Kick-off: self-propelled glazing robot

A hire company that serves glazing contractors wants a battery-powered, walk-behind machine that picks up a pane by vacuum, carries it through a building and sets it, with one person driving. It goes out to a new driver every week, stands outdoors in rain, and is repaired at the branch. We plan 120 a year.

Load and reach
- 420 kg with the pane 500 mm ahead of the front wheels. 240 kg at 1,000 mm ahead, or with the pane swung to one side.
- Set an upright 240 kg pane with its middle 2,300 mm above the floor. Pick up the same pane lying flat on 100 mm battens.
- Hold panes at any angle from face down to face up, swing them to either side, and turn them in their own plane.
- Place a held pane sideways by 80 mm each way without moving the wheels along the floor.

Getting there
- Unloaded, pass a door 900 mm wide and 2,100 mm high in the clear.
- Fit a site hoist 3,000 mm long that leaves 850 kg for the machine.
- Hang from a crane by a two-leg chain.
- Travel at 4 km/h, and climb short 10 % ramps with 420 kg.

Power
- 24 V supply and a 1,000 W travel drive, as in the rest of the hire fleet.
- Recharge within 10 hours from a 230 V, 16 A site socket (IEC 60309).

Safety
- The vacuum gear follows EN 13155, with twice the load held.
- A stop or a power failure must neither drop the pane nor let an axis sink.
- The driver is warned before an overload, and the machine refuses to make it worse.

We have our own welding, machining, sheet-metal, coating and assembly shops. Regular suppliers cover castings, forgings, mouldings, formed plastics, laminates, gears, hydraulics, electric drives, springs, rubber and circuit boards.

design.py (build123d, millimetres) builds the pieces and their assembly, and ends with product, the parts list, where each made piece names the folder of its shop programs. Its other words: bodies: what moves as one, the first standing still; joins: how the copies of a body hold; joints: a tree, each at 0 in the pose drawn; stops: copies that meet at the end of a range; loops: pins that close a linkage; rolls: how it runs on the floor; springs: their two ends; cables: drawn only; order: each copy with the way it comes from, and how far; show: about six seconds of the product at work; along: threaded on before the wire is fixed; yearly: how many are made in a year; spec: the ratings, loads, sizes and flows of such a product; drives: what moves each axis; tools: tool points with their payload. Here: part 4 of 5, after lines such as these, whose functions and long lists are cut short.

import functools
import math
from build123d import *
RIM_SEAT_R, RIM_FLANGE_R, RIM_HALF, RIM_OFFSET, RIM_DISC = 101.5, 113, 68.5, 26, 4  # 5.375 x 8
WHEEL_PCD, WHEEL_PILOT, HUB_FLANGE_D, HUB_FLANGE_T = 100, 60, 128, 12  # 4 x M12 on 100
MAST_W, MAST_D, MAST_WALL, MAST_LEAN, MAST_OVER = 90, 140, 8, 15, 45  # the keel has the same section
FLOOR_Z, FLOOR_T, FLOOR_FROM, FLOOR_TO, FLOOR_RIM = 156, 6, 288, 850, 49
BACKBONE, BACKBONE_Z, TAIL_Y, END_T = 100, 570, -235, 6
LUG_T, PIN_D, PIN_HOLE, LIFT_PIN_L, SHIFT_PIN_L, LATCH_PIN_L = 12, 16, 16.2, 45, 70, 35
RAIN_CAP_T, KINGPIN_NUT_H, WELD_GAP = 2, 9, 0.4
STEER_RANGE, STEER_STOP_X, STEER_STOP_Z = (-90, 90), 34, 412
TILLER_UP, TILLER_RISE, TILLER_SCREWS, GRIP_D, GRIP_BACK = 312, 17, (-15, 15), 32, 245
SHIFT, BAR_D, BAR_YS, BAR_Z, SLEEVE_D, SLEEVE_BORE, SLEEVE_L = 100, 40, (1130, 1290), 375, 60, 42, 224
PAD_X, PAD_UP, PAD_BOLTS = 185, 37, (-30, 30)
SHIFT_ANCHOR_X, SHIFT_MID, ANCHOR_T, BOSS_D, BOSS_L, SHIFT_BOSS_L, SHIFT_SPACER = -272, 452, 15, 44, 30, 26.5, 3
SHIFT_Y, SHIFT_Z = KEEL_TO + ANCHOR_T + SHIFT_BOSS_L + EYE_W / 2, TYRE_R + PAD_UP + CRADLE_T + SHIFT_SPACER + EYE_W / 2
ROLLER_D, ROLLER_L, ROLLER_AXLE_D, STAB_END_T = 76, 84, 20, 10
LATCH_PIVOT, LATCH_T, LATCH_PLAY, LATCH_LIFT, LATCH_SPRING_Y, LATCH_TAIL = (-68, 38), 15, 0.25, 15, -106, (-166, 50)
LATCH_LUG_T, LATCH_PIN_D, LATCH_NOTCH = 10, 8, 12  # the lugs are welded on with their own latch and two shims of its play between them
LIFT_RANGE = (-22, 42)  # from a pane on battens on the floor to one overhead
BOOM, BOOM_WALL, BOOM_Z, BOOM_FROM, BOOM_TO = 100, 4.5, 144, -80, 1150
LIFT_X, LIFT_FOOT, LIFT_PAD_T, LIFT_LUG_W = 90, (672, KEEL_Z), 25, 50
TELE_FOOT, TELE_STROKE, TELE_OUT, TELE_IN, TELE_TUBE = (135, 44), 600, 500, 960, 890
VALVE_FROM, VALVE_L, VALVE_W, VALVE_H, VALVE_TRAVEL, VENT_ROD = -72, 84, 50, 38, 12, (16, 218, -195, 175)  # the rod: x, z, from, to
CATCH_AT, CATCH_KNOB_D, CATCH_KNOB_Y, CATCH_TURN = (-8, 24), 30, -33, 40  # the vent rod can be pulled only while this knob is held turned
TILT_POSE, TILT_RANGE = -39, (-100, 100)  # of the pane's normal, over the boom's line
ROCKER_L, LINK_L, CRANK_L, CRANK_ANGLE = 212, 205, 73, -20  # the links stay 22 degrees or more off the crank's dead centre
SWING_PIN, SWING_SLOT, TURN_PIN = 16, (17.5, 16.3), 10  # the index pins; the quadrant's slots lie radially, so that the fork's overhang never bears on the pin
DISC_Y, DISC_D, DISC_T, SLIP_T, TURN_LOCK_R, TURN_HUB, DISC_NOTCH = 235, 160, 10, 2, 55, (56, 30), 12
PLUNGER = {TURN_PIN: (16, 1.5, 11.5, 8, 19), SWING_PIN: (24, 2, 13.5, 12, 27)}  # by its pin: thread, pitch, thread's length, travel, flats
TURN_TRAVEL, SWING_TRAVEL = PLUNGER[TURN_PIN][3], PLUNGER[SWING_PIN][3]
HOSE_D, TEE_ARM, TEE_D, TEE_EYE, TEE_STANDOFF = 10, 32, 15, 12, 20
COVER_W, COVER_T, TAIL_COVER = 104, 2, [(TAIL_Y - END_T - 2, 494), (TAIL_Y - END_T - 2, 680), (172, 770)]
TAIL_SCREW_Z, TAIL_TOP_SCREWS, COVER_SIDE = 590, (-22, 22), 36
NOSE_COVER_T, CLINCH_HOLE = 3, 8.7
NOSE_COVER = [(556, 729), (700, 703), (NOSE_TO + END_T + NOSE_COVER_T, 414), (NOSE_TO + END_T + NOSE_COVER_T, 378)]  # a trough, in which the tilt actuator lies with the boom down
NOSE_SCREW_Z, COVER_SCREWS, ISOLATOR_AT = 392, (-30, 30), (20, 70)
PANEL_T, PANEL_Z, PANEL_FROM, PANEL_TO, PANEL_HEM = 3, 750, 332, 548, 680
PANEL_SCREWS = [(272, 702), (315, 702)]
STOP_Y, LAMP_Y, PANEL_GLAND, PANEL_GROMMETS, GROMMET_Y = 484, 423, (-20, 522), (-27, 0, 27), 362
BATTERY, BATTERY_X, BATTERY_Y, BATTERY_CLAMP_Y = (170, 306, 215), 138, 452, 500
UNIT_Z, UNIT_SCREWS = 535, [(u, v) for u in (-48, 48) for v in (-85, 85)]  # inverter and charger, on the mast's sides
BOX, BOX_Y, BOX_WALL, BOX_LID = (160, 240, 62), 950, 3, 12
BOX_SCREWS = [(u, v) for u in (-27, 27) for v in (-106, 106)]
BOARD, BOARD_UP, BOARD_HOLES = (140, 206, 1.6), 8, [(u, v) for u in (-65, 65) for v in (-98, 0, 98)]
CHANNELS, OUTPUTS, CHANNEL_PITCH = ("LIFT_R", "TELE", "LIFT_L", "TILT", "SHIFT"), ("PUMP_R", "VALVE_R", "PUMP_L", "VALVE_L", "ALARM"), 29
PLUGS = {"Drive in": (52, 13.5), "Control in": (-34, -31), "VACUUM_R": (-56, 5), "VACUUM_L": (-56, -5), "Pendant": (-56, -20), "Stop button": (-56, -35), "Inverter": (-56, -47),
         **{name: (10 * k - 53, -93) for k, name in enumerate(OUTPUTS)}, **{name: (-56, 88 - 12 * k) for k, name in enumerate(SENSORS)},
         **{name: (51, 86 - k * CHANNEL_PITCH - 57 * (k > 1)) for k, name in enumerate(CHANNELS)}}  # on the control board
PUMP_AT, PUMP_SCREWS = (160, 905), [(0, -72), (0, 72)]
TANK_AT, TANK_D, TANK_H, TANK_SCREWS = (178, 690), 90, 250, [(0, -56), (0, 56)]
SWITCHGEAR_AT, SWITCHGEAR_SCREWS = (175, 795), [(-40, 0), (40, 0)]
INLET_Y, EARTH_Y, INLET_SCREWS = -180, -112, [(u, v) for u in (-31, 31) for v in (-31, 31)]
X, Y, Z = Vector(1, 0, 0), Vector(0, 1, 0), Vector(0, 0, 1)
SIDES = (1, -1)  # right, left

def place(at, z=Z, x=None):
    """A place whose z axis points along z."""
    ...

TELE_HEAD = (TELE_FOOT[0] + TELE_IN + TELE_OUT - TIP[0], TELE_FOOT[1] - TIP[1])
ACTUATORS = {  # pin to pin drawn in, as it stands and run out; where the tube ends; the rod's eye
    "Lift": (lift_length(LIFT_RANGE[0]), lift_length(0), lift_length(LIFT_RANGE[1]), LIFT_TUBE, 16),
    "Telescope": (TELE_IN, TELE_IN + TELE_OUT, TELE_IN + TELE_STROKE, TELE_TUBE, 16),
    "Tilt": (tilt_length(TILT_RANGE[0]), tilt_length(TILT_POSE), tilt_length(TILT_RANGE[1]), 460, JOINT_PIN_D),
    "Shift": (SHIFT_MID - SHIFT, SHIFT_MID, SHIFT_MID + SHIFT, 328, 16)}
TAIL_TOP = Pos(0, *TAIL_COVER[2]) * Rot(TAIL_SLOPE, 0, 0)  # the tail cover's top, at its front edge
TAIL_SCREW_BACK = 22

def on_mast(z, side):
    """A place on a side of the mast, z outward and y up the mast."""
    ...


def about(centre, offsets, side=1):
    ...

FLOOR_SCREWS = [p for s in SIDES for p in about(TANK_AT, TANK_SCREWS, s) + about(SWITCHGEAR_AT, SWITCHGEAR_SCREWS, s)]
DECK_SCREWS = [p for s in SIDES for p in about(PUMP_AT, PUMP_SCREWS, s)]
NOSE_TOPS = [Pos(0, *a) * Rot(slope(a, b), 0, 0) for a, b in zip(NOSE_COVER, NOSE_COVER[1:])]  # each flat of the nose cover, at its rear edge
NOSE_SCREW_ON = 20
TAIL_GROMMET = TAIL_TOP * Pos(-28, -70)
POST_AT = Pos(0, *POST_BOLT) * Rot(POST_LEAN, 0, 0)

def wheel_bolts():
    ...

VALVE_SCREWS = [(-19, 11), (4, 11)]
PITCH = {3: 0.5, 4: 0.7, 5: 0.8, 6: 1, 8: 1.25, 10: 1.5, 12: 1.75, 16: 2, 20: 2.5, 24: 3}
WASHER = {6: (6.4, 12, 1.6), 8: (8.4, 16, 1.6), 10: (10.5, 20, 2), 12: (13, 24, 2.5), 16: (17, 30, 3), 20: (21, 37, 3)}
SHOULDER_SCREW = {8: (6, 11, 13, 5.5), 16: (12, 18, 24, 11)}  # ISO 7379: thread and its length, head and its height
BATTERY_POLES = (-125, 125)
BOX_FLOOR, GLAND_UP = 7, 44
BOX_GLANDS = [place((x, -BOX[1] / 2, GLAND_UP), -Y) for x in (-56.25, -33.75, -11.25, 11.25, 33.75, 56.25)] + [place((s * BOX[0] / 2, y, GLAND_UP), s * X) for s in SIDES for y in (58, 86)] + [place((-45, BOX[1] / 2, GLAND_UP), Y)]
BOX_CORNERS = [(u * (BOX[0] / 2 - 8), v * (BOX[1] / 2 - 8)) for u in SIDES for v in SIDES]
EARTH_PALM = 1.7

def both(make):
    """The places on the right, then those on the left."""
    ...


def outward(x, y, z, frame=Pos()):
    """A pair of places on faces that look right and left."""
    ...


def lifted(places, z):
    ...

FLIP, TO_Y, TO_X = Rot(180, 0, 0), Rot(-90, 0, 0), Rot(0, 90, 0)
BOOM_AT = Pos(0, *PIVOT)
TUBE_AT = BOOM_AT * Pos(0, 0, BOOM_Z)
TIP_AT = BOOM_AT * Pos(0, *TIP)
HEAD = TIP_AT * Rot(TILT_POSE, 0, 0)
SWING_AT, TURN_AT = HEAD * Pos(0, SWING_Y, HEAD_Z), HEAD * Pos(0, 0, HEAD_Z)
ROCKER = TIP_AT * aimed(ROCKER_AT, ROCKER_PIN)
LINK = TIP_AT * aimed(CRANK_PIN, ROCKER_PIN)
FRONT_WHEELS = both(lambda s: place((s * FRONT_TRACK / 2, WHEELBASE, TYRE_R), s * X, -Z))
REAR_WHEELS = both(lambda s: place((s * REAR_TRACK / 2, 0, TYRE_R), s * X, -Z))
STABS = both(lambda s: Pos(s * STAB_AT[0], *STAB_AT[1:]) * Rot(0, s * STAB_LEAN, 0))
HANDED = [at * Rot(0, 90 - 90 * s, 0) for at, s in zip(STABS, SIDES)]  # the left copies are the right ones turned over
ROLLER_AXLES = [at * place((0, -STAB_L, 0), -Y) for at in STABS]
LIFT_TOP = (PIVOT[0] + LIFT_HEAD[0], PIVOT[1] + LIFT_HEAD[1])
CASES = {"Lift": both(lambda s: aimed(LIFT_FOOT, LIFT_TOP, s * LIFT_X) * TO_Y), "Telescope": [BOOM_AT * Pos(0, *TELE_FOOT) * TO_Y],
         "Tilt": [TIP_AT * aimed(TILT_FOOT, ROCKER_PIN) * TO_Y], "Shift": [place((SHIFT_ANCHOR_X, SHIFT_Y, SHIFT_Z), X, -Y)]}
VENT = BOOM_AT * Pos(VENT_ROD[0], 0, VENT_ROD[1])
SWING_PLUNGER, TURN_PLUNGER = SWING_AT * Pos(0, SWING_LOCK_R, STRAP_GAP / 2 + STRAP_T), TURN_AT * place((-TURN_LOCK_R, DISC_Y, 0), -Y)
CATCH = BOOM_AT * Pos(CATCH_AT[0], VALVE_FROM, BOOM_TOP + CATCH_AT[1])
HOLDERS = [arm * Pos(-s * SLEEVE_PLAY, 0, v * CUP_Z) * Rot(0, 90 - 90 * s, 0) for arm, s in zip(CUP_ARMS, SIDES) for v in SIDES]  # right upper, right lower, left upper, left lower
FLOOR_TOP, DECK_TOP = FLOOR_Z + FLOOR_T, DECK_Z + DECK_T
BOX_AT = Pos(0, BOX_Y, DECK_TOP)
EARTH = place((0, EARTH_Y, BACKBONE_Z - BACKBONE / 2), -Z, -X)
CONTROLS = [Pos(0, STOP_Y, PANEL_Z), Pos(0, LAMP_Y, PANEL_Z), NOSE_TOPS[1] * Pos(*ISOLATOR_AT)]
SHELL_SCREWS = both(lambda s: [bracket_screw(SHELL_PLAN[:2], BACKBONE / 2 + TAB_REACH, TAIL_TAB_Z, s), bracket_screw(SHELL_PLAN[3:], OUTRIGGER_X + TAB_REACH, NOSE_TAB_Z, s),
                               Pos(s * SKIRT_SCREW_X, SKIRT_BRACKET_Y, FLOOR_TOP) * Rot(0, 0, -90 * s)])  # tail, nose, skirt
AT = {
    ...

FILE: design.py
    "Battery bolt": [Pos(0, BATTERY_CLAMP_Y, FLOOR_TOP + BATTERY[2] + 8)],
    "Traction inverter": [on_mast(UNIT_Z, 1)],
    "Charger": [on_mast(UNIT_Z, -1)],
    "Unit screw": [on_mast(UNIT_Z, s) * Pos(u, v, 8) for s in SIDES for u, v in UNIT_SCREWS],
    "Charging inlet": [Pos(0, INLET_Y, BACKBONE_Z - BACKBONE / 2)],
    "Inlet screw, thread lock": [place((*p, BACKBONE_Z - BACKBONE / 2 - 5), -Z) for p in about((0, INLET_Y), INLET_SCREWS)],
    "Earth terminal": [EARTH],
    "Earth screw": lifted([EARTH], EARTH_PALM),
    "Contactor": [Pos(*SWITCHGEAR_AT, FLOOR_TOP)],
    "Fuse holder": [Pos(-SWITCHGEAR_AT[0], SWITCHGEAR_AT[1], FLOOR_TOP)],
    "Vacuum tank": both(lambda s: Pos(s * TANK_AT[0], TANK_AT[1], FLOOR_TOP)),
    "Vacuum valve": both(lambda s: Pos(s * TANK_AT[0], TANK_AT[1], FLOOR_TOP + TANK_H + 12)),
    "Vacuum pump": both(lambda s: Pos(s * PUMP_AT[0], PUMP_AT[1], DECK_TOP)),
    "Foot screw, thread lock": [Pos(*p, FLOOR_TOP + 4) for p in FLOOR_SCREWS] + [Pos(*p, DECK_TOP + 4) for p in DECK_SCREWS],
    "Control box": [BOX_AT],
    "Box screw": [BOX_AT * Pos(*p, BOX_WALL) for p in BOX_SCREWS],
    "Board spacer": [BOX_AT * Pos(*p, BOX_FLOOR) for p in BOARD_HOLES],
    "Control board": [BOX_AT * Pos(0, 0, BOX_FLOOR + BOARD_UP)],
    "Board screw": [BOX_AT * Pos(*p, BOX_FLOOR + BOARD_UP + BOARD[2]) for p in BOARD_HOLES],
    "Control box lid": [BOX_AT * Pos(0, 0, BOX[2])],
    "Lid screw": [BOX_AT * Pos(*p, BOX[2] + BOX_LID) for p in BOX_CORNERS],
    "Cable gland": [BOX_AT * at for at in BOX_GLANDS] + [Pos(*PANEL_GLAND, PANEL_Z)],
    "Gland nut": [Pos(*PANEL_GLAND, PANEL_Z - PANEL_T) * FLIP],
    "Pendant": [on_mast(865, -1) * Pos(-22, 0)],
    "Pendant magnet": [on_mast(865, -1) * Pos(-22, 20)],
    # covers
    "Control panel": [Pos()],
    "Panel screw, thread lock": [at for p in PANEL_SCREWS for at in outward(MAST_W / 2 + PANEL_T, *p)],
    "Clinch nut": [NOSE_TOPS[0] * Pos(x, NOSE_SCREW_ON, -NOSE_COVER_T - PANEL_T) * FLIP for x in COVER_SCREWS],
    "Panel grommet": [Pos(x, GROMMET_Y, PANEL_Z) for x in PANEL_GROMMETS],
    "Emergency stop body": CONTROLS[:1],
    "Emergency stop button": lifted(CONTROLS[:1], 11),
    "Alarm lamp body": CONTROLS[1:2],
    "Alarm lamp lens": lifted(CONTROLS[1:2], 8),
    "Isolator body": CONTROLS[2:],
    "Isolator key": lifted(CONTROLS[2:], 12),
    "Panel nut": [at * FLIP * Pos(0, 0, t) for at, t in zip(CONTROLS, (PANEL_T, PANEL_T, NOSE_COVER_T))],
    "Shell right": [Pos()],
    "Shell left": [Pos()],
    "Shell bracket": SHELL_SCREWS,
    "Shell washer": [at * FLIP * Pos(0, 0, FLOOR_T) for at in SHELL_SCREWS],
    "Shell screw, nylon patch": [at * FLIP * Pos(0, 0, FLOOR_T + WASHER[6][2]) for at in SHELL_SCREWS],
    "Tail cover": [Pos()],
    "Tail grommet": [TAIL_GROMMET],
    "Nose cover": [Pos()],
    "Cover screw, thread lock": [TAIL_TOP * Pos(x, -TAIL_SCREW_BACK) for x in TAIL_TOP_SCREWS] + [place((0, TAIL_COVER[0][0], TAIL_SCREW_Z), -Y)]
    + [NOSE_TOPS[0] * Pos(x, NOSE_SCREW_ON) for x in COVER_SCREWS] + [place((x, NOSE_COVER[-1][0], NOSE_SCREW_Z), Y) for x in COVER_SCREWS],
}

# ---------------------------------------------------------------- the product
WHITE, ZINC, BLACK, STAINLESS = "#f0f0ec paint", "zinc steel", "black plastic", "stainless steel"
S355, S235 = "structural steel S355", "mild steel S235"


def made(material, finish, *names):
    return {name: {"folder": name.lower().replace(" ", "_"), "material": material, "finish": finish} for name in names}


def standard(size, *names, finish=ZINC):
    return {name: {"bought": size, "finish": finish} for name in names}


def stainless(size, *names):
    """Screws of A4-80, where they lie bare on chrome, nickel or stainless steel in the wet."""
    return {name: {"bought": size, "material": "stainless steel 316", "finish": STAINLESS} for name in names}


def unit(sold_as, material, finish, grams, *threads, **more):
    return {"bought": sold_as, "material": material, "finish": finish, "grams": grams, **({"threads": list(threads)} if threads else {}), **more}


def thread(male, d, start, end, pitch=None):
    return {"male": male, "d": d, "pitch": pitch or PITCH[d], "from": list(start), "to": list(end)}


def plunger(pin, name, grams):
    size, pitch, threaded, travel, _ = PLUNGER[pin]
    sold_as = f"short index plunger for plate, M{size}x{pitch}, hardened pin {pin}, travel {travel}"
    return {f"{name} body": unit(sold_as, S235, ZINC, grams, thread(True, size, (0, 0, 0), (0, 0, -threaded), pitch)), f"{name} pin": unit(sold_as, "steel C45", "black", grams)}


def shoulder_pin(d, length):
    size, threaded, *_ = SHOULDER_SCREW[d]
    return unit(f"shoulder screw {d} x {length}, M{size}, ISO 7379, 12.9, zinc flake", "alloy steel 42CrMo4", "blackened steel", round(0.0062 * d * d * (length + 2 * d)), thread(True, size, (0, 0, -length), (0, 0, -length - threaded)))


def bush(bore, outside, length, grams):
    return unit(f"flanged composite bush {bore} x {outside} x {length}", "mild steel strip with sintered bronze and PTFE lining", "tin-plated steel", grams)


def actuator(kind, newtons, speed, amps, grams, gearbox=3900):
    shortest, _, longest, *_ = ACTUATORS[kind]
    name = f"electric linear actuator 24 V, {newtons} N, {speed} mm/s, {amps} A, stroke {longest - shortest:.0f}, self-locking screw with load brake, end switches in the motor circuit, and potentiometer"
    return {f"{kind} actuator housing": unit(name, "aluminium A380", "#1e1f21 paint", gearbox), f"{kind} actuator tube": unit(name, "aluminium 6063-T6", "aluminium", grams),
            f"{kind} actuator cap": unit(name, "PA6-GF30", BLACK, 25), f"{kind} actuator rod": unit(name, "stainless steel 304", STAINLESS, grams)}

def each(*names):
    return [f"{name}-{k + 1}" for name in names for k in range(len(AT[name]))]


def nth(name, *numbers):
    return [f"{name}-{k}" for k in numbers]


def side(k, *names):
    """The right (0) or left (1) half of these pieces' copies."""
    return [copy for name in names for copy in each(name)[k * len(AT[name]) // 2:(k + 1) * len(AT[name]) // 2]]


def where(copy):
    name, number = copy.rsplit("-", 1)
    return AT[name][int(number) - 1]


def xyz(v):
    return [round(c, 4) for c in (v.position if isinstance(v, Location) else v)]


def way(at, local=Z):
    return (at * Pos(local)).position - at.position


def pairs(kind, first, second):
    """Joins between two lists of copies; the shorter list is spread over the longer."""
    first, second = (each(c) if isinstance(c, str) else c for c in (first, second))
    count = max(len(first), len(second))
    return [[first[k * len(first) // count], second[k * len(second) // count], kind] for k in range(count)]


def put(copies, towards=Z, travel=60, own=False):
    """Steps of the order: the copies come in from a side, or with own from a side of their own."""
    steps = {}
    for copy in each(copies) if isinstance(copies, str) else copies:
        steps.setdefault(tuple(xyz(way(where(copy), towards) if own else towards)), []).append(copy)
    return [{"put": names, "from": list(direction), "travel": travel} for direction, names in steps.items()]


def fit(*kinds, travel=40):
    """Each comes in along its own axis."""
    return [step for copies in kinds for step in put(copies, Z, travel, own=True)]


def sideways(copies, travel=40):
    """Each comes in from its own side of the robot, the inner ones first."""
    return [step for copy in (each(copies) if isinstance(copies, str) else copies) for step in put([copy], X if where(copy).position.X > 0 else -X, travel)]


def along(copies, *moves):
    """One step that goes in by several straight moves, given from its place outward."""
    return [{"put": copies, "path": [xyz(Vector(move)) for move in moves]}]


def together(copies, towards=Z, travel=60):
    return [{"put": copies, "from": xyz(towards), "travel": travel}]


def group(name, steps, towards, travel):
    return [{"group": name, "steps": steps}, {"put": ["@" + name], "from": xyz(towards), "travel": travel}]


def hinge(name, on, moves, at, axis, **more):
    return {"name": name, "type": "hinge", "on": on, "moves": moves, "at": xyz(at), "axis": xyz(axis), **more}


def slide(name, on, moves, at, axis, low, high, **more):
    return {"name": name, "type": "slide", "on": on, "moves": moves, "at": xyz(at), "axis": xyz(axis), "range": [round(low, 2), round(high, 2)], **more}


def stroke(kind):
    shortest, now, longest, *_ = ACTUATORS[kind]
    return shortest - now, longest - now


def case(kind):
    return each(*(f"{kind} actuator {part}" for part in ("housing", "tube", "cap")))


def whole(kind, k=0):
    return [f"{kind} actuator {part}-{k + 1}" for part in ("housing", "tube", "cap", "rod")]


TRANSAXLE = "transaxle, gearbox 32:1 with differential, 24 V 1000 W AC motor with Hall encoder and 12 N m brake"
WHEEL, TILLER_UNIT = "wheel 16 x 6.50-8, turf tyre of 10 ply on a steel rim, 660 kg at 6 km/h, 4 holes on 100", "tiller head 24 V with throttles, horn buttons and belly switch"
ROLLER, CUP, GAUGE = "polyurethane pallet roller 76 x 84 with sealed ball bearings (2RS), bore 20", "vacuum suction cup 300 mm, EPDM on an aluminium plate, M16", "vacuum gauge 50 in a stainless case, -1 to 0 bar, G1/4 at the back"
VENT_UNIT, ENCLOSURE = "two-action hand slide valve, a spool for each of two circuits, with turn catch and pull rod, both sprung back", "polycarbonate enclosure 160 x 240 x 74, IP65"
SEAL, HUB_UNIT = "bonded seal M16, 16.7 x 24 x 1.5, nitrile, 400 bar", "deep groove ball bearing 6205-2RS, 25 x 52 x 15, sealed on both sides, greased for life"
STOP, LAMP, ISOLATOR = "mushroom emergency stop 22 mm with a metal collar, IP65, 2 NC", "signal lamp with buzzer 22 mm, 24 V, amber", "battery isolator switch 24 V 250 A with key"
TAPER_UNIT, PENDANT, LINCH_PIN = "taper roller bearing 32008, 40 x 68 x 19", "wired pendant 24 V, ten buttons on RS-485 and a hard-wired stop button, with a pot magnet and 3 m of coiled lead", "linch pin 6 x 36 with its spring ring, for a shaft of 25"
PANEL_THREAD = thread(True, 22, (0, 0, -0.5), (0, 0, -13), 1.5)
FRAME_PIECES = ("Keel", "Mast", "Pivot boss", "Mast eye", "Backbone", "Tail plate", "Cover tab", "Head tube", "Steering stop", "Nose plate", "Front plate", "Deck", "Slide sleeve", "Outrigger", "Hinge web", "Hinge lug",
                "Actuator boss", "Lift foot lug", "Shift anchor", "Shift boss", "Shell tab")
BOOM_PIECES = ("Outer boom", "Boom collar", "Right cheek", "Left cheek", "Boom end plate", "Weight carrier", "Lifting eye", "Lift pad", "Lift lug", "Lift bridge", "Telescope lug", "Pipe rest", "Vacuum pipe", "Conduit", "Conduit clip", "Valve lug")
STAB_PIECES = ("Stabiliser knuckle", "Stabiliser arm", "Stabiliser end", "Roller axle", "Latch lug")

PIECES = {
    **made(S355, WHITE, *FRAME_PIECES, *BOOM_PIECES, *STAB_PIECES, "Latch", "Inner boom", "Tip plate", "Knuckle hub", "Knuckle web", "Swing block", "Quadrant", "Tiller post", "Post cap", "Steering block", "Steering arm"),
    **made(S235, WHITE, "Floor", "Arm side plate", "Arm end plate", "Tail weight", "Battery frame", "Tail cover", "Nose cover", "Battery clamp"),
    **made(S235, "#1e1f21 paint", "Control panel", "Ballast slab", "Outer ballast slab"),
    **made(S355, "#1e1f21 paint", "Kingpin", "Rear hub", "Cradle plate", "Cradle arm", "Cradle foot"),
    **made(S355, ZINC, "Hub spacer", "Eye spacer", "Rocker hub", "Rocker", "Tilt link", "Upper strap", "Lower strap", "Fork disc", "Fork hub", "Index disc", "Spindle", "Main bar", "Bar sleeve", "Cup arm", "Cup sleeve",
           "Stem guide"),
    **made("alloy steel 42CrMo4", ZINC, "Pivot pin", "Rocker pin", "Crank pin", "Cup stem", "Head bolt", "Swing bolt", "Tip bolt", "Telescope bolt", "Stabiliser bolt"),  # bought quenched and tempered, yield 650 or more
    **made("alloy steel 42CrMo4", "#1e1f21 paint", "Rear axle"),
    **made(S355, ZINC, "Rain cap"),
    **made(S235, ZINC, "Shell bracket"),
    **made("steel C45", "black paint", "Weight pin", "Pivot cap"),
    **made("hardened shaft steel", "chrome", "Guide bar"),
    **made("phosphor bronze", "phosphor bronze", "Thrust collar"),
    **made("stainless steel 304", STAINLESS, "Latch spring", "Cup spring"),
    **made("acetal (POM)", BLACK, "Slide pad", "Slip disc"),
    **made("ASA", "#f0f0f0 plastic", "Shell right", "Shell left"),
    **made("FR4", "green", "Control board"),
    **standard("ROD M16x470", "Ballast rod"),
    **standard("ISO7089 M6", "Shell washer", "Latch washer"),
    **standard("ISO7089 M10", "Arm washer", "Post washer"),
    **standard("ISO7089 M12", "Shift washer", "Stabiliser washer", "Telescope washer", "Tip washer"),
    **standard("ISO7089 M16", "Ballast washer", "Head washer", "Stem washer", "Shift spacer"),
    **standard("ISO7040 M6", "Latch nut"),
    **standard("ISO7040 M10", "Post nut"),
    **standard("ISO7040 M12", "Shift nut", "Stabiliser nut", "Telescope nut", "Tip nut"),
    **standard("ISO7040 M16", "Ballast nut", "Head nut", "Stem nut"),
    **standard("ISO7040 M20", "Axle nut", "Spindle nut"),
    **standard("ISO4017 M10x25", "Arm bolt, thread lock"),
    **standard("ISO4017 M10x90", "Post bolt"),
    **standard("ISO4017 M8x100", "Battery bolt"),
    **standard("ISO4017 M12x20", "Wheel bolt, thread lock"),
    **standard("ISO4017 M12x35", "Axle bolt, thread lock"),
    **stainless("ISO4017 M16x40", "Cradle bolt, thread lock"),
    **standard("ISO4762 M3x6", "Board screw"),
    **standard("ISO4762 M4x6", "Spring seat screw", "Stop screw, thread lock"),
    **stainless("ISO4762 M4x20", "Tee screw, thread lock"),
    **standard("ISO4762 M5x10", "Box screw"),
    **standard("ISO4762 M5x25", "Lid screw"),
    **standard("ISO4762 M6x10", "Foot screw, thread lock", "Swing stop screw, thread lock", "Earth screw"),
    **standard("ISO4762 M6x12", "Inlet screw, thread lock"),
    **standard("ISO4762 M6x16", "Unit screw", "Load pin screw, thread lock"),
    **standard("ISO7380 M6x10", "Cover screw, thread lock", "Panel screw, thread lock"),
    **standard("ISO7380 M6x16", "Valve screw"),
    **standard("ISO4017 M6x16", "Shell screw, nylon patch"),
    **standard("CLINCH M6", "Clinch nut"),
    **standard("ISO7380 M8x16", "Roller screw, thread lock"),
    **standard("ISO4762 M8x20", "Tiller screw, thread lock"),
    **standard("ISO7380 M10x25", "Pivot screw, thread lock", finish="blackened steel"),
    **standard("ISO7380 M6x8", "Pad screw, thread lock", finish="blackened steel"),
    **standard("ISO4026 M6x20", "Steering set screw"),
    **standard("GLAND M16", "Cable gland", finish="grey plastic"),
    # The lift bolts and the cup stems go in with thread lock.
    "Latch bolt": shoulder_pin(LATCH_PIN_D, LATCH_PIN_L), "Lift bolt": shoulder_pin(PIN_D, LIFT_PIN_L), "Shift anchor bolt": shoulder_pin(PIN_D, SHIFT_PIN_L), "Shift rod bolt": shoulder_pin(PIN_D, SHIFT_PIN_L),
    "Load pin": unit("load-measuring pin 16 f7 x 67 in double shear, 20 kN, 5 V, output 0.5 to 4.5 V, IP67, with keeper flag", "stainless steel 420", STAINLESS, 160),
    "Axle washer": unit("thick washer ISO 8738, 20 x 30 x 4", "steel C45", ZINC, 12),
    "Cup seal ring": unit(SEAL, S235, ZINC, 1.86), "Cup seal lip": unit(SEAL, "rubber NBR", "black rubber", 0.14),
    "Slide bush": unit("wrapped composite bush 40 x 44 x 40", "mild steel strip with sintered bronze and PTFE lining", "tin-plated steel", 80),
    "Slide wiper": unit("rod wiper 40 x 50 x 7 in a steel case", "rubber NBR", "black rubber", 14),
    "Steering stop pin": unit("slotted spring pin ISO 8752 12 x 80, heavy duty, 104.1 kN", "spring steel", "oiled spring steel", 43.703),
    "Pad pin": unit("slotted spring pin ISO 8752 6 x 10, heavy duty, 26.04 kN", "spring steel", "oiled spring steel", 1.3),
    "Earth terminal": unit("bare ring terminal 6 mm2, M6", "copper, tinned", "tin", 2.1),
    "Pivot bush": bush(30, 34, 26, 46), "Stabiliser bush": bush(16, 18, 17, 9), "Rocker bush": bush(16, 18, 17, 9), "Knuckle bush": bush(20, 23, 21.5, 19),
    "Link bush": unit("wrapped composite bush 20 x 23 x 10", "mild steel strip with sintered bronze and PTFE lining", "tin-plated steel", 8),
    "Link shim": unit("support washer DIN 988, 20 x 28 x 1.5", "spring steel", "steel", 3.5),
    "Circlip": unit("shaft circlip DIN 471 20 x 1.2, groove 19 x 1.3", "spring steel", "blackened steel", 1.3, flexible=True),
    "Linch pin": unit(LINCH_PIN, S235, ZINC, 13), "Linch pin ring": unit(LINCH_PIN, "spring steel", ZINC, 3.7, flexible=True),
    "Roller washer": unit("large washer ISO 7093 M8, 8.4 x 28 x 2", S235, ZINC, 8),
    "Weld nut": unit("hexagon weld nut DIN 929 M8", S235, ZINC, 6, thread(False, 8, (0, 0, 0), (0, 0, 6.5))),
    "Gland nut": unit("lock nut M16 x 1.5 for cable glands", "PA6", "grey plastic", 2, thread(False, 16, (0, 0, 0), (0, 0, 5), 1.5)),
    "Panel nut": unit("fixing ring M22 x 1.5 for panel controls", "PA6", "grey plastic", 4, thread(False, 22, (0, 0, 0), (0, 0, 6), 1.5)),
    "Board spacer": unit("hexagon standoff M3 x 8, male and female", "brass C360", "brass", 2, thread(True, 3, (0, 0, 0), (0, 0, -5)), thread(False, 3, (0, 0, BOARD_UP), (0, 0, 2))),
    "Kingpin bearing cup": unit(TAPER_UNIT, "bearing steel 100Cr6", "ground steel", 89), "Kingpin bearing cone": unit(TAPER_UNIT, "bearing steel 100Cr6", "ground steel", 181),
    "Hub bearing outer ring": unit(HUB_UNIT, "bearing steel 100Cr6", "ground steel", 64), "Hub bearing inner ring": unit(HUB_UNIT, "bearing steel 100Cr6", "ground steel", 64),
    "Kingpin seal": unit("shaft seal 50 x 68 x 8, NBR", "rubber NBR", "black rubber", 22),
    "Kingpin nut": unit("slotted bearing lock nut KM8, M40 x 1.5", "steel C45", ZINC, 85, thread(False, 40, (0, 0, 0), (0, 0, KINGPIN_NUT_H), 1.5)),
    "Steering key": unit("parallel key DIN6885 A 8 x 7 x 28, steel C45", "steel C45", "steel", 12),
    "Hub cap": unit("push-in hub cap for a bore of 52", "HDPE", BLACK, 12),
    "Bar plug": unit("tube end plug for tube 50 x 50", "HDPE", BLACK, 14), "Arm plug": unit("tube end plug for tube 40 x 40", "HDPE", BLACK, 9),
    "Panel grommet": unit("rubber grommet, bore 16, for a hole of 22", "rubber EPDM", "black rubber", 3, flexible=True),
    "Tail grommet": unit("rubber grommet, bore 10, for a hole of 18", "rubber EPDM", "black rubber", 3, flexible=True),
    "Tyre": unit(WHEEL, "rubber NR", "#1c1c1d rubber", 4300), "Rim": unit(WHEEL, "steel DC01", "#141518 paint", 2700),
    "Transaxle case": unit(TRANSAXLE, "aluminium A380", "aluminium", 19000, *(thread(False, 12, (s * PAD_X, y, PAD_UP), (s * PAD_X, y, PAD_UP - 24)) for s in SIDES for y in PAD_BOLTS)),
    "Drive motor": unit(TRANSAXLE, "aluminium A380", "aluminium", 11000), "Drive brake": unit(TRANSAXLE, S235, "black paint", 1800),
    "Half shaft": unit(TRANSAXLE, "alloy steel 42CrMo4", "black paint", 3600, *(thread(False, 12, (*p, RIM_OFFSET), (*p, RIM_OFFSET - HUB_FLANGE_T)) for p in wheel_bolts())),
    "Roller": unit(ROLLER, "TPU", "#b4602a plastic", 220), "Roller core": unit(ROLLER, S235, "black paint", 520), "Roller sleeve": unit(ROLLER, "bearing steel 100Cr6", ZINC, 260),
    **actuator("Lift", 12000, 7, 13, 2100), **actuator("Telescope", 6800, 15, 13, 2300), **actuator("Tilt", 25000, 4, 15, 1500, 5200), **actuator("Shift", 6800, 10, 9, 650),
    "Tiller head": unit(TILLER_UNIT, "PA6-GF30", "#2b2d31 plastic", 1900, *(thread(False, 8, (x, 0, 0), (x, -18, 0)) for x in TILLER_SCREWS)),
    "Belly switch": unit(TILLER_UNIT, "TPU", "#a5202a plastic", 90), "Throttle": unit(TILLER_UNIT, "PA6", "#f07818 plastic", 35), "Horn button": unit(TILLER_UNIT, "PA6", "#f07818 plastic", 3),
    "Clamping lever": unit("adjustable clamping lever M8 x 20 with a steel dog point 5 x 4, lever 63 mm, zinc", "zinc", "black powder coat", 81, thread(True, 8, (0, 0, 0), (0, 0, -20))),
    **plunger(SWING_PIN, "Swing plunger", 95), **plunger(TURN_PIN, "Plunger", 38),
    "Cup plate": unit(CUP, "aluminium 6061-T6", "aluminium", 750, thread(False, 16, (0, 0, 0), (0, 0, 17))), "Suction cup": unit(CUP, "rubber EPDM", "#5a6680 rubber", 900),
    "Hose fitting": unit("push-in fitting M10 x 1 for hose 10", "brass C360", "nickel", 20, thread(True, 10, (0, 0, 0), (0, 0, -8), 1)),
    "Hose tee": unit("push-in tee for hose 10, with a mounting eye", "brass C360", "nickel", 50),
    "Tee standoff": unit("hexagon standoff M4 x 20, male and female", "stainless steel 304", STAINLESS, 6, thread(True, 4, (0, 0, 0), (0, 0, -6)), thread(False, 4, (0, 0, TEE_STANDOFF), (0, 0, TEE_STANDOFF - 8))),
    "Gauge tee": unit("cutting-ring tee for pipe 12, with a G1/4 gauge port, a hose tail and a push-in port for hose 6", S235, ZINC, 190, thread(False, 13.16, (0, 0, -70), (0, 0, -56), 1.337)),
    "Hose coupling": unit("quick coupling with cutting ring, pipe 12 to hose 10", "brass C360", "brass", 130),
    "Vacuum gauge": unit(GAUGE, "stainless steel 304", STAINLESS, 90, thread(True, 13.16, (0, 0, 0), (0, 0, -11), 1.337)), "Gauge dial": unit(GAUGE, "aluminium", "white paint", 3), "Gauge pointer": unit(GAUGE, "aluminium", "black paint", 0.3),
    "Vent valve": unit(VENT_UNIT, "aluminium 6061-T6", "black paint", 380, *(thread(False, 6, (x, y, z), (x, y + run, z)) for x, z in VALVE_SCREWS for y, run in ((0, 12), (VALVE_L, -12)))),
    "Vent rod": unit(VENT_UNIT, "stainless steel 304", STAINLESS, 160, thread(True, 8, (0, VENT_ROD[2] + 10, 0), (0, VENT_ROD[2], 0))),
    "Vent knob": unit(VENT_UNIT, "bakelite", BLACK, 6, thread(False, 8, (0, 9, 0), (0, 0, 0))),
    "Vent catch": unit(VENT_UNIT, "stainless steel 304", STAINLESS, 35, thread(True, 8, (0, CATCH_KNOB_Y + 15, 0), (0, CATCH_KNOB_Y, 0))),
    "Catch knob": unit("ball knob 30, M8", "bakelite", BLACK, 19, thread(False, 8, (0, 14, 0), (0, 0, 0))),
    "Vacuum pump": unit("diaphragm vacuum pump 24 V 48 W, 30 l/min, -0.85 bar, with check valve and water trap", "aluminium A380", "black paint", 1300),
    "Vacuum tank": unit("vacuum tank 1.4 l with foot, G1/4", "aluminium 5052-H32", "aluminium", 520, thread(False, 13.16, (0, 0, TANK_H), (0, 0, TANK_H + 12), 1.337)),
    "Vacuum valve": unit("vacuum solenoid valve 3/2, G1/4, 24 V 6 W, with filter and vacuum switch", "aluminium 6061-T6", "aluminium", 340, thread(True, 13.16, (0, 0, 0), (0, 0, -10), 1.337)),
    "Pane": unit("float glass 1150 x 735 x 10, the load", "glass", "clear", 21100, prop=True),
    "Battery": unit("sealed lead-acid battery 12 V 100 Ah, M8 terminals", "PP", "#1d2f66 plastic", 30500),
    "Traction inverter": unit("AC traction inverter 24 V 1000 W, peak 150 A, with key and creep inputs, brake and contactor outputs", "aluminium A380", BLACK, 1600),
    "Charger": unit("battery charger 230 V to 24 V 15 A, IP65, with drive interlock", "aluminium 6063-T6", "aluminium", 2300),
    "Charging inlet": unit("appliance inlet IEC 60309, 16 A 230 V, angled", "PA6", "#1f4fa8 plastic", 160),
    "Contactor": unit("line contactor 24 V 125 A", "PBT-GF30 V0", BLACK, 480), "Fuse holder": unit("fuse holder with main fuse 125 A, actuator fuse 40 A, control fuse 15 A and charging fuse 25 A", "PBT-GF30 V0", BLACK, 160),
    "Control box": unit(ENCLOSURE, "PC", "grey plastic", 380, *(thread(False, 3, (*p, BOX_FLOOR), (*p, 1)) for p in BOARD_HOLES), *(thread(False, 5, (*p, BOX[2]), (*p, BOX[2] - 14)) for p in BOX_CORNERS),
                        *(thread(False, 16, at.position, (at * Pos(0, 0, -BOX_WALL)).position, 1.5) for at in BOX_GLANDS)),
    "Control box lid": unit("lid with gasket for the " + ENCLOSURE, "PC", "grey plastic", 170),
    "Pendant": unit(PENDANT, "PA6", "#e8b400 plastic", 420), "Pendant magnet": unit(PENDANT, "neodymium magnet", "nickel", 70),
    "Emergency stop body": unit(STOP, "PA6", "chrome", 42, PANEL_THREAD), "Emergency stop button": unit(STOP, "PA6", "#d3261f plastic", 14),
    "Alarm lamp body": unit(LAMP, "PA6", BLACK, 25, PANEL_THREAD), "Alarm lamp lens": unit(LAMP, "PC", "#e09a14 plastic", 5),
    "Isolator body": unit(ISOLATOR, "PBT-GF30 V0", BLACK, 170, PANEL_THREAD), "Isolator key": unit(ISOLATOR, "PA6", "#a5202a plastic", 12),
}

HANDS = ("right", "left")
BODIES = {
    "frame": each("Floor"),
    "steering": each("Kingpin", "Rear axle", "Steering stop pin", "Kingpin bearing cone", "Rain cap", "Kingpin nut", "Steering key", "Steering block", "Steering set screw", "Steering arm", "Arm side plate", "Arm end plate", "Arm washer", "Arm bolt, thread lock", "Tiller post",
                     "Post cap", "Post bolt", "Post washer", "Post nut", "Tiller head", "Belly switch", "Throttle", "Horn button", "Tiller screw, thread lock", "Hub bearing inner ring", "Hub spacer", "Axle washer", "Axle nut"),
    "cradle": each("Guide bar", "Cradle plate", "Cradle arm", "Cradle foot", "Cradle bolt, thread lock", "Transaxle case", "Drive motor", "Drive brake", "Axle bolt, thread lock", "Shift spacer", "Shift rod bolt")
    + side(1, "Shift boss", "Shift washer", "Shift nut"),
    **{f"front {hand}": nth("Tyre", k + 1) + nth("Rim", k + 1) + side(k, "Half shaft") + each("Wheel bolt, thread lock")[4 * k:4 * k + 4] for k, hand in enumerate(HANDS)},
    **{f"rear {hand}": nth("Tyre", k + 3) + nth("Rim", k + 3) + side(k, "Rear hub", "Hub bearing outer ring", "Hub cap") + each("Wheel bolt, thread lock")[4 * k + 8:4 * k + 12] for k, hand in enumerate(HANDS)},
    **{f"stabiliser {hand}": side(k, *STAB_PIECES, "Stabiliser bush", "Roller sleeve", "Roller washer", "Roller screw, thread lock", "Latch bolt", "Latch washer", "Latch nut", "Latch spring") + nth("Spring seat screw", 2 * k + 1)
       for k, hand in enumerate(HANDS)},
    **{f"roller {hand}": side(k, "Roller", "Roller core") for k, hand in enumerate(HANDS)},
    **{f"latch {hand}": side(k, "Latch") + nth("Spring seat screw", 2 * k + 2) for k, hand in enumerate(HANDS)},
    "boom": each(*BOOM_PIECES, "Tail weight", "Weight pin", "Linch pin", "Linch pin ring", "Pivot pin", "Pivot cap", "Pivot screw, thread lock", "Telescope bolt", "Telescope washer", "Telescope nut", "Gauge tee", "Vacuum gauge", "Gauge dial", "Gauge pointer", "Hose coupling",
                 "Vent valve", "Valve screw", "Pad screw, thread lock", "Lift bolt") + side(0, "Slide pad"),
    "vent rod": each("Vent rod", "Vent knob"),
    "vent catch": each("Vent catch", "Catch knob"),
    **{f"lift case {hand}": whole("Lift", k)[:3] for k, hand in enumerate(HANDS)},
    **{f"lift rod {hand}": whole("Lift", k)[3:] for k, hand in enumerate(HANDS)},
    "inner boom": each("Inner boom", "Tip plate", "Eye spacer", "Tip bolt", "Tip washer", "Tip nut", "Tee standoff", "Hose tee", "Tee screw, thread lock", "Pad pin", "Head bolt") + side(1, "Slide pad") + nth("Head washer", 1, 2) + nth("Head nut", 1, 2),
    "shift case": case("Shift"),
    "shift rod": each("Shift actuator rod"),
    "telescope case": case("Telescope"),
    "telescope rod": each("Telescope actuator rod"),
    "tilt case": case("Tilt"),
    "tilt rod": each("Tilt actuator rod"),
    "rocker": each("Rocker hub", "Rocker", "Rocker bush", "Rocker pin") + side(0, "Circlip"),
    "links": each("Tilt link", "Link bush"),
    "knuckle": each("Knuckle hub", "Knuckle web", "Crank pin", "Link shim", "Swing block", "Quadrant", "Swing stop screw, thread lock", "Knuckle bush") + side(1, "Circlip"),
    "fork": each("Upper strap", "Lower strap", "Fork disc", "Fork hub", "Slip disc", "Swing plunger body", "Plunger body", "Swing bolt") + ["Pivot bush-3", "Head washer-3", "Head nut-3"],
    "swing pin": each("Swing plunger pin"),
    "rotation pin": each("Plunger pin"),
    "cup frame": each("Index disc", "Spindle", "Thrust collar", "Main bar", "Bar plug", "Bar sleeve", "Cup arm", "Arm plug", "Stop screw, thread lock", "Cup sleeve", "Stem guide", "Weld nut", "Clamping lever", "Cup stem", "Cup spring",
                      "Stem washer", "Stem nut", "Hose fitting", "Cup seal ring", "Cup seal lip", "Cup plate", "Suction cup", "Pane", "Spindle nut"),
}

# All welds are MAG fillets. Round the batteries they lie outside the frame only.
JOINS = [join for a, b in [
    ("Floor", "Keel"), ("Floor", "Battery frame"), ("Keel", "Mast"), ("Mast", "Pivot boss"), ("Mast", "Mast eye"), ("Mast", "Backbone"), ("Mast", "Cover tab"), ("Backbone", "Tail plate"), ("Backbone", "Head tube"), ("Backbone", "Steering stop"),
    ("Keel", "Nose plate"), ("Nose plate", "Front plate"), ("Nose plate", "Deck"), ("Nose plate", ["Slide sleeve-1"]), ("Nose plate", ["Slide sleeve-2"]), ("Nose plate", "Outrigger"), ("Floor", "Outrigger"), ("Outrigger", "Hinge web"),
    ("Hinge web", "Hinge lug"), ("Keel", "Actuator boss"), ("Floor", "Lift foot lug"), (["Outrigger-2"], "Shift anchor"), ("Shift anchor", ["Shift boss-1"]), ("Cradle arm", ["Shift boss-2"]),
    ("Backbone", nth("Shell tab", 1, 3)), ("Nose plate", nth("Shell tab", 2, 4)),
    ("Kingpin", "Rear axle"), ("Steering arm", "Arm side plate"), ("Arm side plate", "Arm end plate"), ("Tiller post", "Post cap"), (["Cradle plate-1"], "Cradle arm"), (["Cradle plate-2"], "Cradle foot"),
    ("Stabiliser arm", "Stabiliser knuckle"), ("Stabiliser arm", "Stabiliser end"), ("Stabiliser end", "Roller axle"), ("Stabiliser arm", "Latch lug"),
    *(("Outer boom", name) for name in ("Boom collar", "Right cheek", "Left cheek", "Boom end plate", "Lifting eye", "Lift pad", "Lift bridge", "Telescope lug", "Pipe rest", "Conduit", "Conduit clip", "Valve lug")),
    ("Boom end plate", "Weight carrier"), ("Lift bridge", "Lift lug"), ("Lift bridge", "Lift pad"), (["Pipe rest-1"], "Vacuum pipe"), (["Pipe rest-2"], "Vacuum pipe"),
    ("Inner boom", "Tip plate"), ("Rocker hub", "Rocker"), ("Knuckle web", "Knuckle hub"), ("Knuckle web", "Swing block"), ("Swing block", "Quadrant"),
    ("Fork disc", "Upper strap"), ("Fork disc", "Lower strap"), ("Fork disc", "Fork hub"), ("Index disc", "Spindle"), ("Index disc", "Main bar"), ("Bar sleeve", "Cup arm"), ("Cup sleeve", "Stem guide"),
    (each("Bar sleeve", "Cup sleeve"), "Weld nut")] for join in pairs("weld", a, b)]
JOINS += [join for a, b in [
    ("Pivot boss", nth("Pivot bush", 1, 2)), ("Fork hub", ["Pivot bush-3"]), ("Slide sleeve", "Slide bush"), ("Slide sleeve", "Slide wiper"), ("Head tube", "Kingpin bearing cup"), ("Head tube", "Kingpin seal"), ("Kingpin", "Steering stop pin"), ("Inner boom", "Pad pin"), ("Control panel", "Clinch nut"),
    ("Rear hub", "Hub bearing outer ring"), ("Rear hub", "Hub cap"), ("Stabiliser knuckle", "Stabiliser bush"), ("Rocker hub", "Rocker bush"), ("Tilt link", "Link bush"),
    (each("Knuckle hub", "Swing block"), "Knuckle bush"), ("Vacuum gauge", "Gauge dial"), ("Gauge dial", "Gauge pointer"), ("Knuckle web", "Crank pin"), ("Main bar", "Bar plug"), ("Cup arm", "Arm plug")] for join in pairs("press", a, b)]
JOINS += pairs("crimp", "Vacuum pipe", "Gauge tee") + pairs("crimp", "Vacuum pipe", "Hose coupling")  # union nuts draw the fittings' cutting rings into the pipes
JOINS += pairs("magnet", "Mast", "Pendant magnet") + pairs("snap", "Weight pin", "Linch pin ring")
JOINS += pairs("glue", each("Shell right", "Shell left"), "Shell bracket")  # methacrylate adhesive
JOINS += pairs("snap", "Control panel", "Panel grommet") + pairs("snap", "Tail cover", "Tail grommet") + pairs("snap", each("Rocker pin", "Crank pin"), "Circlip")

TILT_SPAN = [limit - TILT_POSE for limit in TILT_RANGE]
JOINTS = [
    hinge("steer", "frame", "steering", Pos(0, 0, BACKBONE_Z), Z, range=list(STEER_RANGE), holds_by="hand"),
    slide("side shift", "frame", "cradle", Pos(0, BAR_YS[0], BAR_Z), X, -SHIFT, SHIFT),
    hinge("shift foot", "frame", "shift case", CASES["Shift"][0], Y),
    slide("shift stroke", "shift case", "shift rod", CASES["Shift"][0] * Pos(0, 0, ACTUATORS["Shift"][3]), X, *stroke("Shift")),
    *(hinge(f"front {hand} wheel", "cradle", f"front {hand}", at, -X) for hand, at in zip(HANDS, FRONT_WHEELS)),
    *(hinge(f"rear {hand} wheel", "steering", f"rear {hand}", at, -X) for hand, at in zip(HANDS, REAR_WHEELS)),
    *(hinge(f"stabiliser {hand}", "frame", f"stabiliser {hand}", at, way(at) * s, range=[0, 90], after={f"latch {hand}": LATCH_LIFT}, holds_by=[f"Latch-{k + 1}", f"Hinge lug-{2 * k + 1}"])
      for k, (hand, at, s) in enumerate(zip(HANDS, STABS, SIDES))),
    *(hinge(f"latch {hand}", f"stabiliser {hand}", f"latch {hand}", at * Pos(0, *LATCH_PIVOT), way(at, X), range=[0, LATCH_LIFT]) for hand, at in zip(HANDS, STABS)),
    *(hinge(f"roller {hand}", f"stabiliser {hand}", f"roller {hand}", at * Pos(0, 0, STAB_END_T + ROLLER_L / 2), way(at)) for hand, at in zip(HANDS, ROLLER_AXLES)),
    hinge("lift", "frame", "boom", BOOM_AT, X, range=list(LIFT_RANGE)),
    *(hinge(f"lift foot {hand}", "frame", f"lift case {hand}", at, X) for hand, at in zip(HANDS, CASES["Lift"])),
    *(slide(f"lift stroke {hand}", f"lift case {hand}", f"lift rod {hand}", at * Pos(0, 0, ACTUATORS["Lift"][3]), way(at), *stroke("Lift")) for hand, at in zip(HANDS, CASES["Lift"])),
    hinge("vent catch", "boom", "vent catch", CATCH * Pos(0, VALVE_L / 4, 0), Y, range=[0, CATCH_TURN], holds_by=["Vent valve-1", "Vent catch-1"]),
    slide("vent", "boom", "vent rod", VENT * Pos(0, VALVE_FROM + VALVE_L / 2, 0), -Y, 0, VALVE_TRAVEL, after={"vent catch": CATCH_TURN}, holds_by=["Vent valve-1", "Vent rod-1"]),
    slide("telescope", "boom", "inner boom", TUBE_AT * Pos(0, BOOM_TO, 0), Y, *stroke("Telescope")),
    hinge("telescope foot", "boom", "telescope case", CASES["Telescope"][0], X),
    slide("telescope stroke", "telescope case", "telescope rod", CASES["Telescope"][0] * Pos(0, 0, TELE_TUBE), Y, *stroke("Telescope")),
    hinge("tilt", "inner boom", "knuckle", TIP_AT, X, range=TILT_SPAN),
    hinge("rocker", "inner boom", "rocker", ROCKER, X),
    hinge("link", "rocker", "links", ROCKER * Pos(0, ROCKER_L, 0), X),
    hinge("tilt foot", "inner boom", "tilt case", CASES["Tilt"][0], X),
    slide("tilt stroke", "tilt case", "tilt rod", CASES["Tilt"][0] * Pos(0, 0, ACTUATORS["Tilt"][3]), way(CASES["Tilt"][0]), *stroke("Tilt")),
    hinge("swing", "knuckle", "fork", SWING_AT, way(HEAD), range=[-90, 90], after={"swing lock": SWING_TRAVEL}, holds_by=["Swing plunger pin-1", "Quadrant-1"]),
    hinge("rotation", "fork", "cup frame", TURN_AT * Pos(0, DISC_Y, 0), way(HEAD, Y), range=[-180, 180], after={"rotation lock": TURN_TRAVEL}, holds_by=["Plunger pin-1", "Index disc-1"]),
    slide("swing lock", "fork", "swing pin", SWING_PLUNGER, way(SWING_PLUNGER), 0, SWING_TRAVEL, holds_by=["Swing plunger body-1", "Swing plunger pin-1"]),
    slide("rotation lock", "fork", "rotation pin", TURN_PLUNGER, way(TURN_PLUNGER), 0, TURN_TRAVEL, holds_by=["Plunger body-1", "Plunger pin-1"]),
]
LOOPS = [*({"between": [f"lift rod {hand}", "boom"], "at": [s * LIFT_X, *LIFT_TOP], "axis": [1, 0, 0]} for hand, s in zip(HANDS, SIDES)),
         {"between": ["shift rod", "cradle"], "at": [SHIFT_ANCHOR_X + SHIFT_MID, SHIFT_Y, SHIFT_Z], "axis": [0, 0, 1]},
         {"between": ["telescope rod", "inner boom"], "at": xyz(TIP_AT * Pos(0, *TELE_HEAD)), "axis": [1, 0, 0]},
         {"between": ["links", "knuckle"], "at": xyz(LINK), "axis": [1, 0, 0]}, {"between": ["tilt rod", "rocker"], "at": xyz(ROCKER * Pos(0, ROCKER_L, 0)), "axis": [1, 0, 0]}]
STOPS = [{"joint": joint, "at": round(at, 2), "between": [a, b]} for joint, at, a, b in [
    ("steer", STEER_RANGE[0], "Steering stop pin-1", "Steering stop-1"), ("steer", STEER_RANGE[1], "Steering stop pin-1", "Steering stop-2"),
    ("side shift", -SHIFT, "Cradle plate-1", "Slide sleeve-1"), ("side shift", SHIFT, "Cradle plate-2", "Slide sleeve-1"),
    ("telescope", stroke("Telescope")[0], "Telescope actuator rod-1", "Telescope actuator tube-1"), ("telescope", stroke("Telescope")[1], "Telescope actuator rod-1", "Telescope actuator cap-1"),
    ("swing", -90, "Upper strap-1", "Swing stop screw, thread lock-2"), ("swing", 90, "Upper strap-1", "Swing stop screw, thread lock-1"),
    *((f"stabiliser {hand}", at, f"Stabiliser knuckle-{k + 1}", f"Hinge web-{k + 1}") for k, hand in enumerate(HANDS) for at in (0, 90)),
    *((f"latch {hand}", at, f"Latch-{k + 1}", f"Stabiliser arm-{k + 1}") for k, hand in enumerate(HANDS) for at in (0, LATCH_LIFT))]]

NORMAL, ALONG = way(HEAD, Y), way(HEAD, Z)


def stabiliser_steps(k):
    at, one = STABS[k], lambda name: side(k, name)
    out = way(HANDED[k], X)
    return (group(f"stabiliser {HANDS[k]}", put(one("Stabiliser arm")) + put(one("Stabiliser knuckle"), Y) + put(one("Latch lug"), way(at)) + put(one("Stabiliser end"), -Y) + put(one("Roller axle"), -Y)
                  + fit(one("Stabiliser bush"), one("Spring seat screw")[:1]) + together(side(k, "Roller", "Roller core", "Roller sleeve"), -Y, 100) + fit(one("Roller washer"), one("Roller screw, thread lock")), out, 150)
            + fit(one("Stabiliser bolt"), one("Stabiliser washer"), one("Stabiliser nut"), one("Latch spring"), travel=100)
            + group(f"latch {HANDS[k]}", put(one("Latch")) + fit(one("Spring seat screw")[1:]), way(at), 60) + fit(one("Latch bolt"), one("Latch washer"), one("Latch nut"), travel=50))


def shell_steps(k):
    name, out = f"shell {HANDS[k]}", X * SIDES[k]
    return [{"group": name, "steps": put([f"Shell {HANDS[k]}-1"]) + put(side(k, "Shell bracket"), -Y, own=True)}] + along(["@" + name], out * 2, Z * 110, out * 320)


def hub_steps(k):
    out = X * SIDES[k]
    rings = lambda n: [f"Hub bearing {ring} ring-{2 * k + n}" for ring in ("outer", "inner")]
    return group(f"hub {HANDS[k]}", put(side(k, "Rear hub")) + together(rings(1), -out, 30) + put(side(k, "Hub spacer"), out, 100) + together(rings(2), out, 50), out, 140)


def holder_steps(n):
    one = lambda name: nth(name, n + 1)
    return group(f"cup holder {n + 1}", put(one("Cup sleeve")) + put(one("Stem guide"), way(HOLDERS[n], X)) + fit(nth("Weld nut", n + 3)), ALONG * SIDES[n % 2], 300)


ORDER = (
    put("Floor") + put("Keel") + put("Battery frame") + fit("Actuator boss") + put("Lift foot lug") + put("Mast") + put("Pivot boss", X, 110) + put("Mast eye", -Y) + put("Cover tab", -Y)
    + put("Backbone", -Y) + put("Head tube", Z, 200) + put("Steering stop", -Z) + put("Tail plate", -Y) + sideways("Nose plate") + put("Slide sleeve", X, 200) + put("Front plate", Y) + sideways("Outrigger") + sideways("Hinge web")
    + put(side(0, "Hinge lug"), way(HANDED[0], X), 90) + put(side(1, "Hinge lug"), way(HANDED[1], X), 90) + put("Shift anchor", Y) + fit(["Shift boss-1"]) + put("Deck") + sideways("Shell tab")
    + fit(nth("Pivot bush", 1, 2), "Slide bush", "Slide wiper", travel=60)
    # steering and rear hubs
    + along(["Kingpin bearing cup-1", "Kingpin bearing cone-1"], Z * -30, Y * 100) + along(["Kingpin seal-1"], Z * -12, Y * 100) + together(["Kingpin bearing cup-2", "Kingpin bearing cone-2"]) + put("Rain cap")
    + group("tail cover", put("Tail cover") + fit("Tail grommet"), -Y, 450)
    + group("kingpin", put("Kingpin") + put("Rear axle", X, 260) + put("Steering stop pin", Y, 70), -Z, 420) + put(["Kingpin nut-1"], Z, 140) + put(["Kingpin nut-2"], Z, 140)
    + hub_steps(0) + hub_steps(1) + fit("Axle washer", "Axle nut", "Hub cap")
    # side shift and transaxle
    + put("Guide bar", X, 340) + group("right cradle", put(["Cradle plate-1"]) + put("Cradle arm", -X) + put(["Shift boss-2"], -Z), X, 120) + group("left cradle", put(["Cradle plate-2"]) + put("Cradle foot", X), -X, 80) + fit("Cradle bolt, thread lock")
    + fit("Shift spacer") + along(whole("Shift"), Y * 26, X * -620) + fit("Shift anchor bolt", "Shift rod bolt", travel=92) + fit("Shift washer", "Shift nut", travel=24)
    + together(each("Transaxle case", "Drive motor", "Drive brake", "Half shaft"), -Z, 160) + fit("Axle bolt, thread lock")
    # ballast, electrics and vacuum
    + fit("Traction inverter", "Charger", "Unit screw") + sideways("Ballast slab") + sideways("Outer ballast slab") + put("Ballast rod", X, 480) + fit("Ballast washer", "Ballast nut") + put("Charging inlet", -Z) + fit("Inlet screw, thread lock", "Earth terminal", "Earth screw")
    + [step for k in range(2) for step in together(whole("Lift", k), Z, 80)]
    + [step for k, s in enumerate(SIDES) for name in ("Load pin", "Load pin screw, thread lock") for step in along(side(k, name), X * s * 90, Z * 100, X * s * 200)]
    + [step for k, s in enumerate(SIDES) for step in along(side(k, "Battery"), Z * 46, X * s * 260)] + put("Battery clamp", Z, 20) + fit("Battery bolt", travel=105)
    + [step for k, s in enumerate(SIDES) for step in along([("Contactor-1", "Fuse holder-1")[k]], Z * 60, X * s * 160)] + fit("Vacuum tank", "Vacuum pump", "Foot screw, thread lock", "Vacuum valve", travel=400)
    + fit("Control box", "Box screw", each("Cable gland")[:-1], "Board spacer", "Control board", "Board screw", "Control box lid", "Lid screw", travel=24)
    + group("panel", put("Control panel") + fit("Clinch nut", travel=10) + fit("Panel grommet", each("Cable gland")[-1:], "Gland nut") + together(each("Emergency stop body", "Emergency stop button")) + together(each("Alarm lamp body", "Alarm lamp lens"))
            + fit(nth("Panel nut", 1, 2), travel=60), Z, 80) + fit("Panel screw, thread lock")
    # boom
    + group("boom",
            put("Outer boom") + put("Boom collar", Y) + put("Telescope lug", -Z) + put("Boom end plate", -Y) + put("Weight carrier", -Y) + put("Right cheek", X) + put("Left cheek", -X) + put("Lifting eye") + put("Valve lug")
            + sideways("Lift pad") + put("Lift bridge") + sideways("Lift lug") + put("Pipe rest") + put("Vacuum pipe", Y, 820) + put("Conduit", X) + put("Conduit clip")
            + group("inner boom", put("Inner boom") + sideways("Tip plate") + fit("Pad pin", side(1, "Slide pad")), Y, 760)
            + [step for copy in side(0, "Slide pad") for step in along([copy], Y * 70, way(where(copy)) * 60)] + fit("Pad screw, thread lock")
            + together(whole("Telescope"), -Z, 200) + put("Telescope washer", -Z, 150) + put("Telescope nut", -Z, 150) + fit("Telescope bolt", travel=110) + put("Eye spacer", -Z, 120) + fit(["Tip bolt-2"], ["Tip washer-2"], ["Tip nut-2"], travel=125)
            + together(each("Vent valve", "Vent rod", "Vent knob", "Vent catch"), Z) + fit("Valve screw", travel=18) + put("Catch knob", -Y, 20) + put("Gauge tee", -Y, 24) + [step for k in range(2) for step in together(side(k, "Vacuum gauge", "Gauge dial", "Gauge pointer"), -Y, 14)]
            + put("Hose coupling", Y), Z, 400)
    + put("Pivot pin", X, 130) + fit("Pivot cap", "Pivot screw, thread lock") + fit("Lift bolt", travel=66) + sideways("Tail weight") + put("Weight pin", X, 180) + [step for n in range(4) for step in together(nth("Linch pin", n + 1) + nth("Linch pin ring", n + 1), Z, 50)]
    # tilt linkage and head
    + group("rocker", put("Rocker hub") + sideways("Rocker") + fit("Rocker bush"), -Z, 260) + fit(["Tip bolt-1"], ["Tip washer-1"], ["Tip nut-1"], travel=125)
    + group("tilt linkage",
            put("Knuckle web") + put("Knuckle hub", X) + put("Swing block", NORMAL) + put("Quadrant", ALONG) + put("Crank pin", X, 70) + fit("Knuckle bush", "Link shim", "Swing stop screw, thread lock")
            + [step for k in range(2) for step in group(f"{HANDS[k]} link", put(side(k, "Tilt link")) + put(side(k, "Link bush"), X), X * SIDES[k], 40)] + fit(side(1, "Circlip")), Y, 260)
    + fit(["Head bolt-1"], ["Head washer-1"], ["Head nut-1"], travel=135)
    + together(whole("Tilt"), -Z, 200) + fit(["Head bolt-2"], ["Head washer-2"], ["Head nut-2"], travel=135) + put("Rocker pin", X, 90) + fit(side(0, "Circlip"), "Tee standoff", "Hose tee", "Tee screw, thread lock")
    + group("head",
            put("Index disc") + put("Spindle", NORMAL, 90) + put("Main bar", NORMAL)
            + group("fork", put("Fork disc") + put("Fork hub", NORMAL) + put(each("Upper strap", "Lower strap"), -NORMAL) + fit(["Pivot bush-3"]) + put("Slip disc", NORMAL), -NORMAL, 90)
            + put("Thrust collar", -NORMAL, 40) + fit("Spindle nut", travel=30)
            + [step for k in range(2) for step in group(f"cup arm {HANDS[k]}", put(side(k, "Bar sleeve")) + put(side(k, "Cup arm"), NORMAL) + fit(nth("Weld nut", k + 1)), X * SIDES[k], 340)]
            + [step for n in range(4) for step in holder_steps(n)] + fit("Clamping lever", "Stop screw, thread lock", "Bar plug", "Arm plug", travel=26)
            + put("Cup spring", NORMAL) + put("Cup stem", NORMAL, 120) + fit("Stem washer", "Stem nut", "Hose fitting")
            + [step for n in range(4) for names in (("Cup seal ring", "Cup seal lip"), ("Cup plate", "Suction cup")) for step in together([f"{name}-{n + 1}" for name in names], NORMAL)], NORMAL, 160)
    + fit("Swing bolt", ["Head washer-3"], ["Head nut-3"], travel=135)
    + together(each("Swing plunger body", "Swing plunger pin"), ALONG) + along(each("Plunger body", "Plunger pin"), NORMAL * -24, X * -80)
    # shell, covers, tiller, stabilisers and wheels
    + stabiliser_steps(0) + stabiliser_steps(1)
    + shell_steps(0) + shell_steps(1) + fit("Shell washer", "Shell screw, nylon patch")
    + group("nose cover", put("Nose cover") + together(each("Isolator body", "Isolator key"), way(CONTROLS[2]), 80) + fit(["Panel nut-3"], travel=70), Z, 100) + fit("Cover screw, thread lock", travel=14)
    + fit("Steering key") + group("steering arm", put("Steering arm") + sideways("Arm side plate") + put("Arm end plate", -Y) + put("Steering block", Y, 100) + fit("Arm washer", "Arm bolt, thread lock", travel=30), Z, 70) + fit("Steering set screw", travel=30)
    + group("tiller", put("Tiller post") + put("Post cap", way(POST_AT)) + together(each("Tiller head", "Belly switch", "Throttle", "Horn button"), -way(POST_AT, Y)) + fit("Tiller screw, thread lock", travel=50), way(POST_AT), 90)
    + fit("Post bolt", "Post washer", "Post nut", travel=95)
    + [step for n in range(4) for step in together(nth("Tyre", n + 1) + nth("Rim", n + 1), X * SIDES[n % 2], 200)] + fit("Wheel bolt, thread lock") + together(each("Pendant", "Pendant magnet"), -X) + put("Pane", NORMAL))


# ---------------------------------------------------------------- cables and hoses
def cable(d, finish, *route):
    """A route is a row of points, each on the body named last before it; a place gives the way too, along its z axis."""
    body, stations = "frame", []
    for item in route:
        if isinstance(item, str):
            body = item
        else:
            stations.append((body, item.position, way(item)) if isinstance(item, Location) else (body, Vector(item), None))
    through = []
    for k, (body, at, heading) in enumerate(stations):
        legs = [(b[1] - a[1]).normalized() for a, b in zip(stations, stations[1:])][max(k - 1, 0):k + 1]
        through.append([body, [round(c, 1) for c in at], xyz((sum(legs, Vector()) if heading is None else heading).normalized())])
    return {"d": d, "finish": finish, "through": through}


def coil(start, end, radius, turns, first):
    """The quarter turns of a coiled hose; it begins on the side first."""
    axis = Vector(end) - Vector(start)
    frame, rise = place(start, axis, first), axis.length / turns / 4
    return [frame * Rot(0, 0, 90 * k) * place((radius, 0, k * rise), (0, radius * math.pi / 2, rise)) for k in range(round(4 * turns) + 1)]


def bowed_coil(start, middle, end, radius, turns):
    """The quarter turns of a coiled lead that hangs in an arc; it begins under the arc."""
    arc, quarters = Edge.make_three_point_arc(start, middle, end), round(4 * turns)
    rise = arc.length / quarters
    return [place(arc @ (k / quarters), arc % (k / quarters), -arc.normal()) * Rot(0, 0, 90 * k) * place((radius, 0, 0), (0, radius * math.pi / 2, rise)) for k in range(quarters + 1)]


def out_of(copy, z, x=0, y=0):
    return where(copy) * Pos(x, y, z)


def into(copy, z, x=0, y=0):
    return out_of(copy, z, x, y) * FLIP

def gland(plug, number, x=0, y=0):
    """From a plug of the board, over its parts, and out through a gland of the control box."""
    board, mouth = where("Control board-1"), out_of(f"Cable gland-{number}", -12, x, y)
    start = board * Pos(*PLUGS[plug], 19 if plug in (*CHANNELS, "Drive in", "Control in") else 13)
    over = (start.position + 4 * (mouth * Pos(0, 0, -36)).position) / 5  # it lines up with the gland before it goes in
    return [start.position, Vector(over.X, over.Y, BOX_AT.position.Z + GLAND_UP + 9), mouth, out_of(f"Cable gland-{number}", 25, x, y)]


def pole(battery, end):
    return out_of(f"Battery-{battery}", BATTERY[2] + 20, 45, BATTERY_POLES[end])
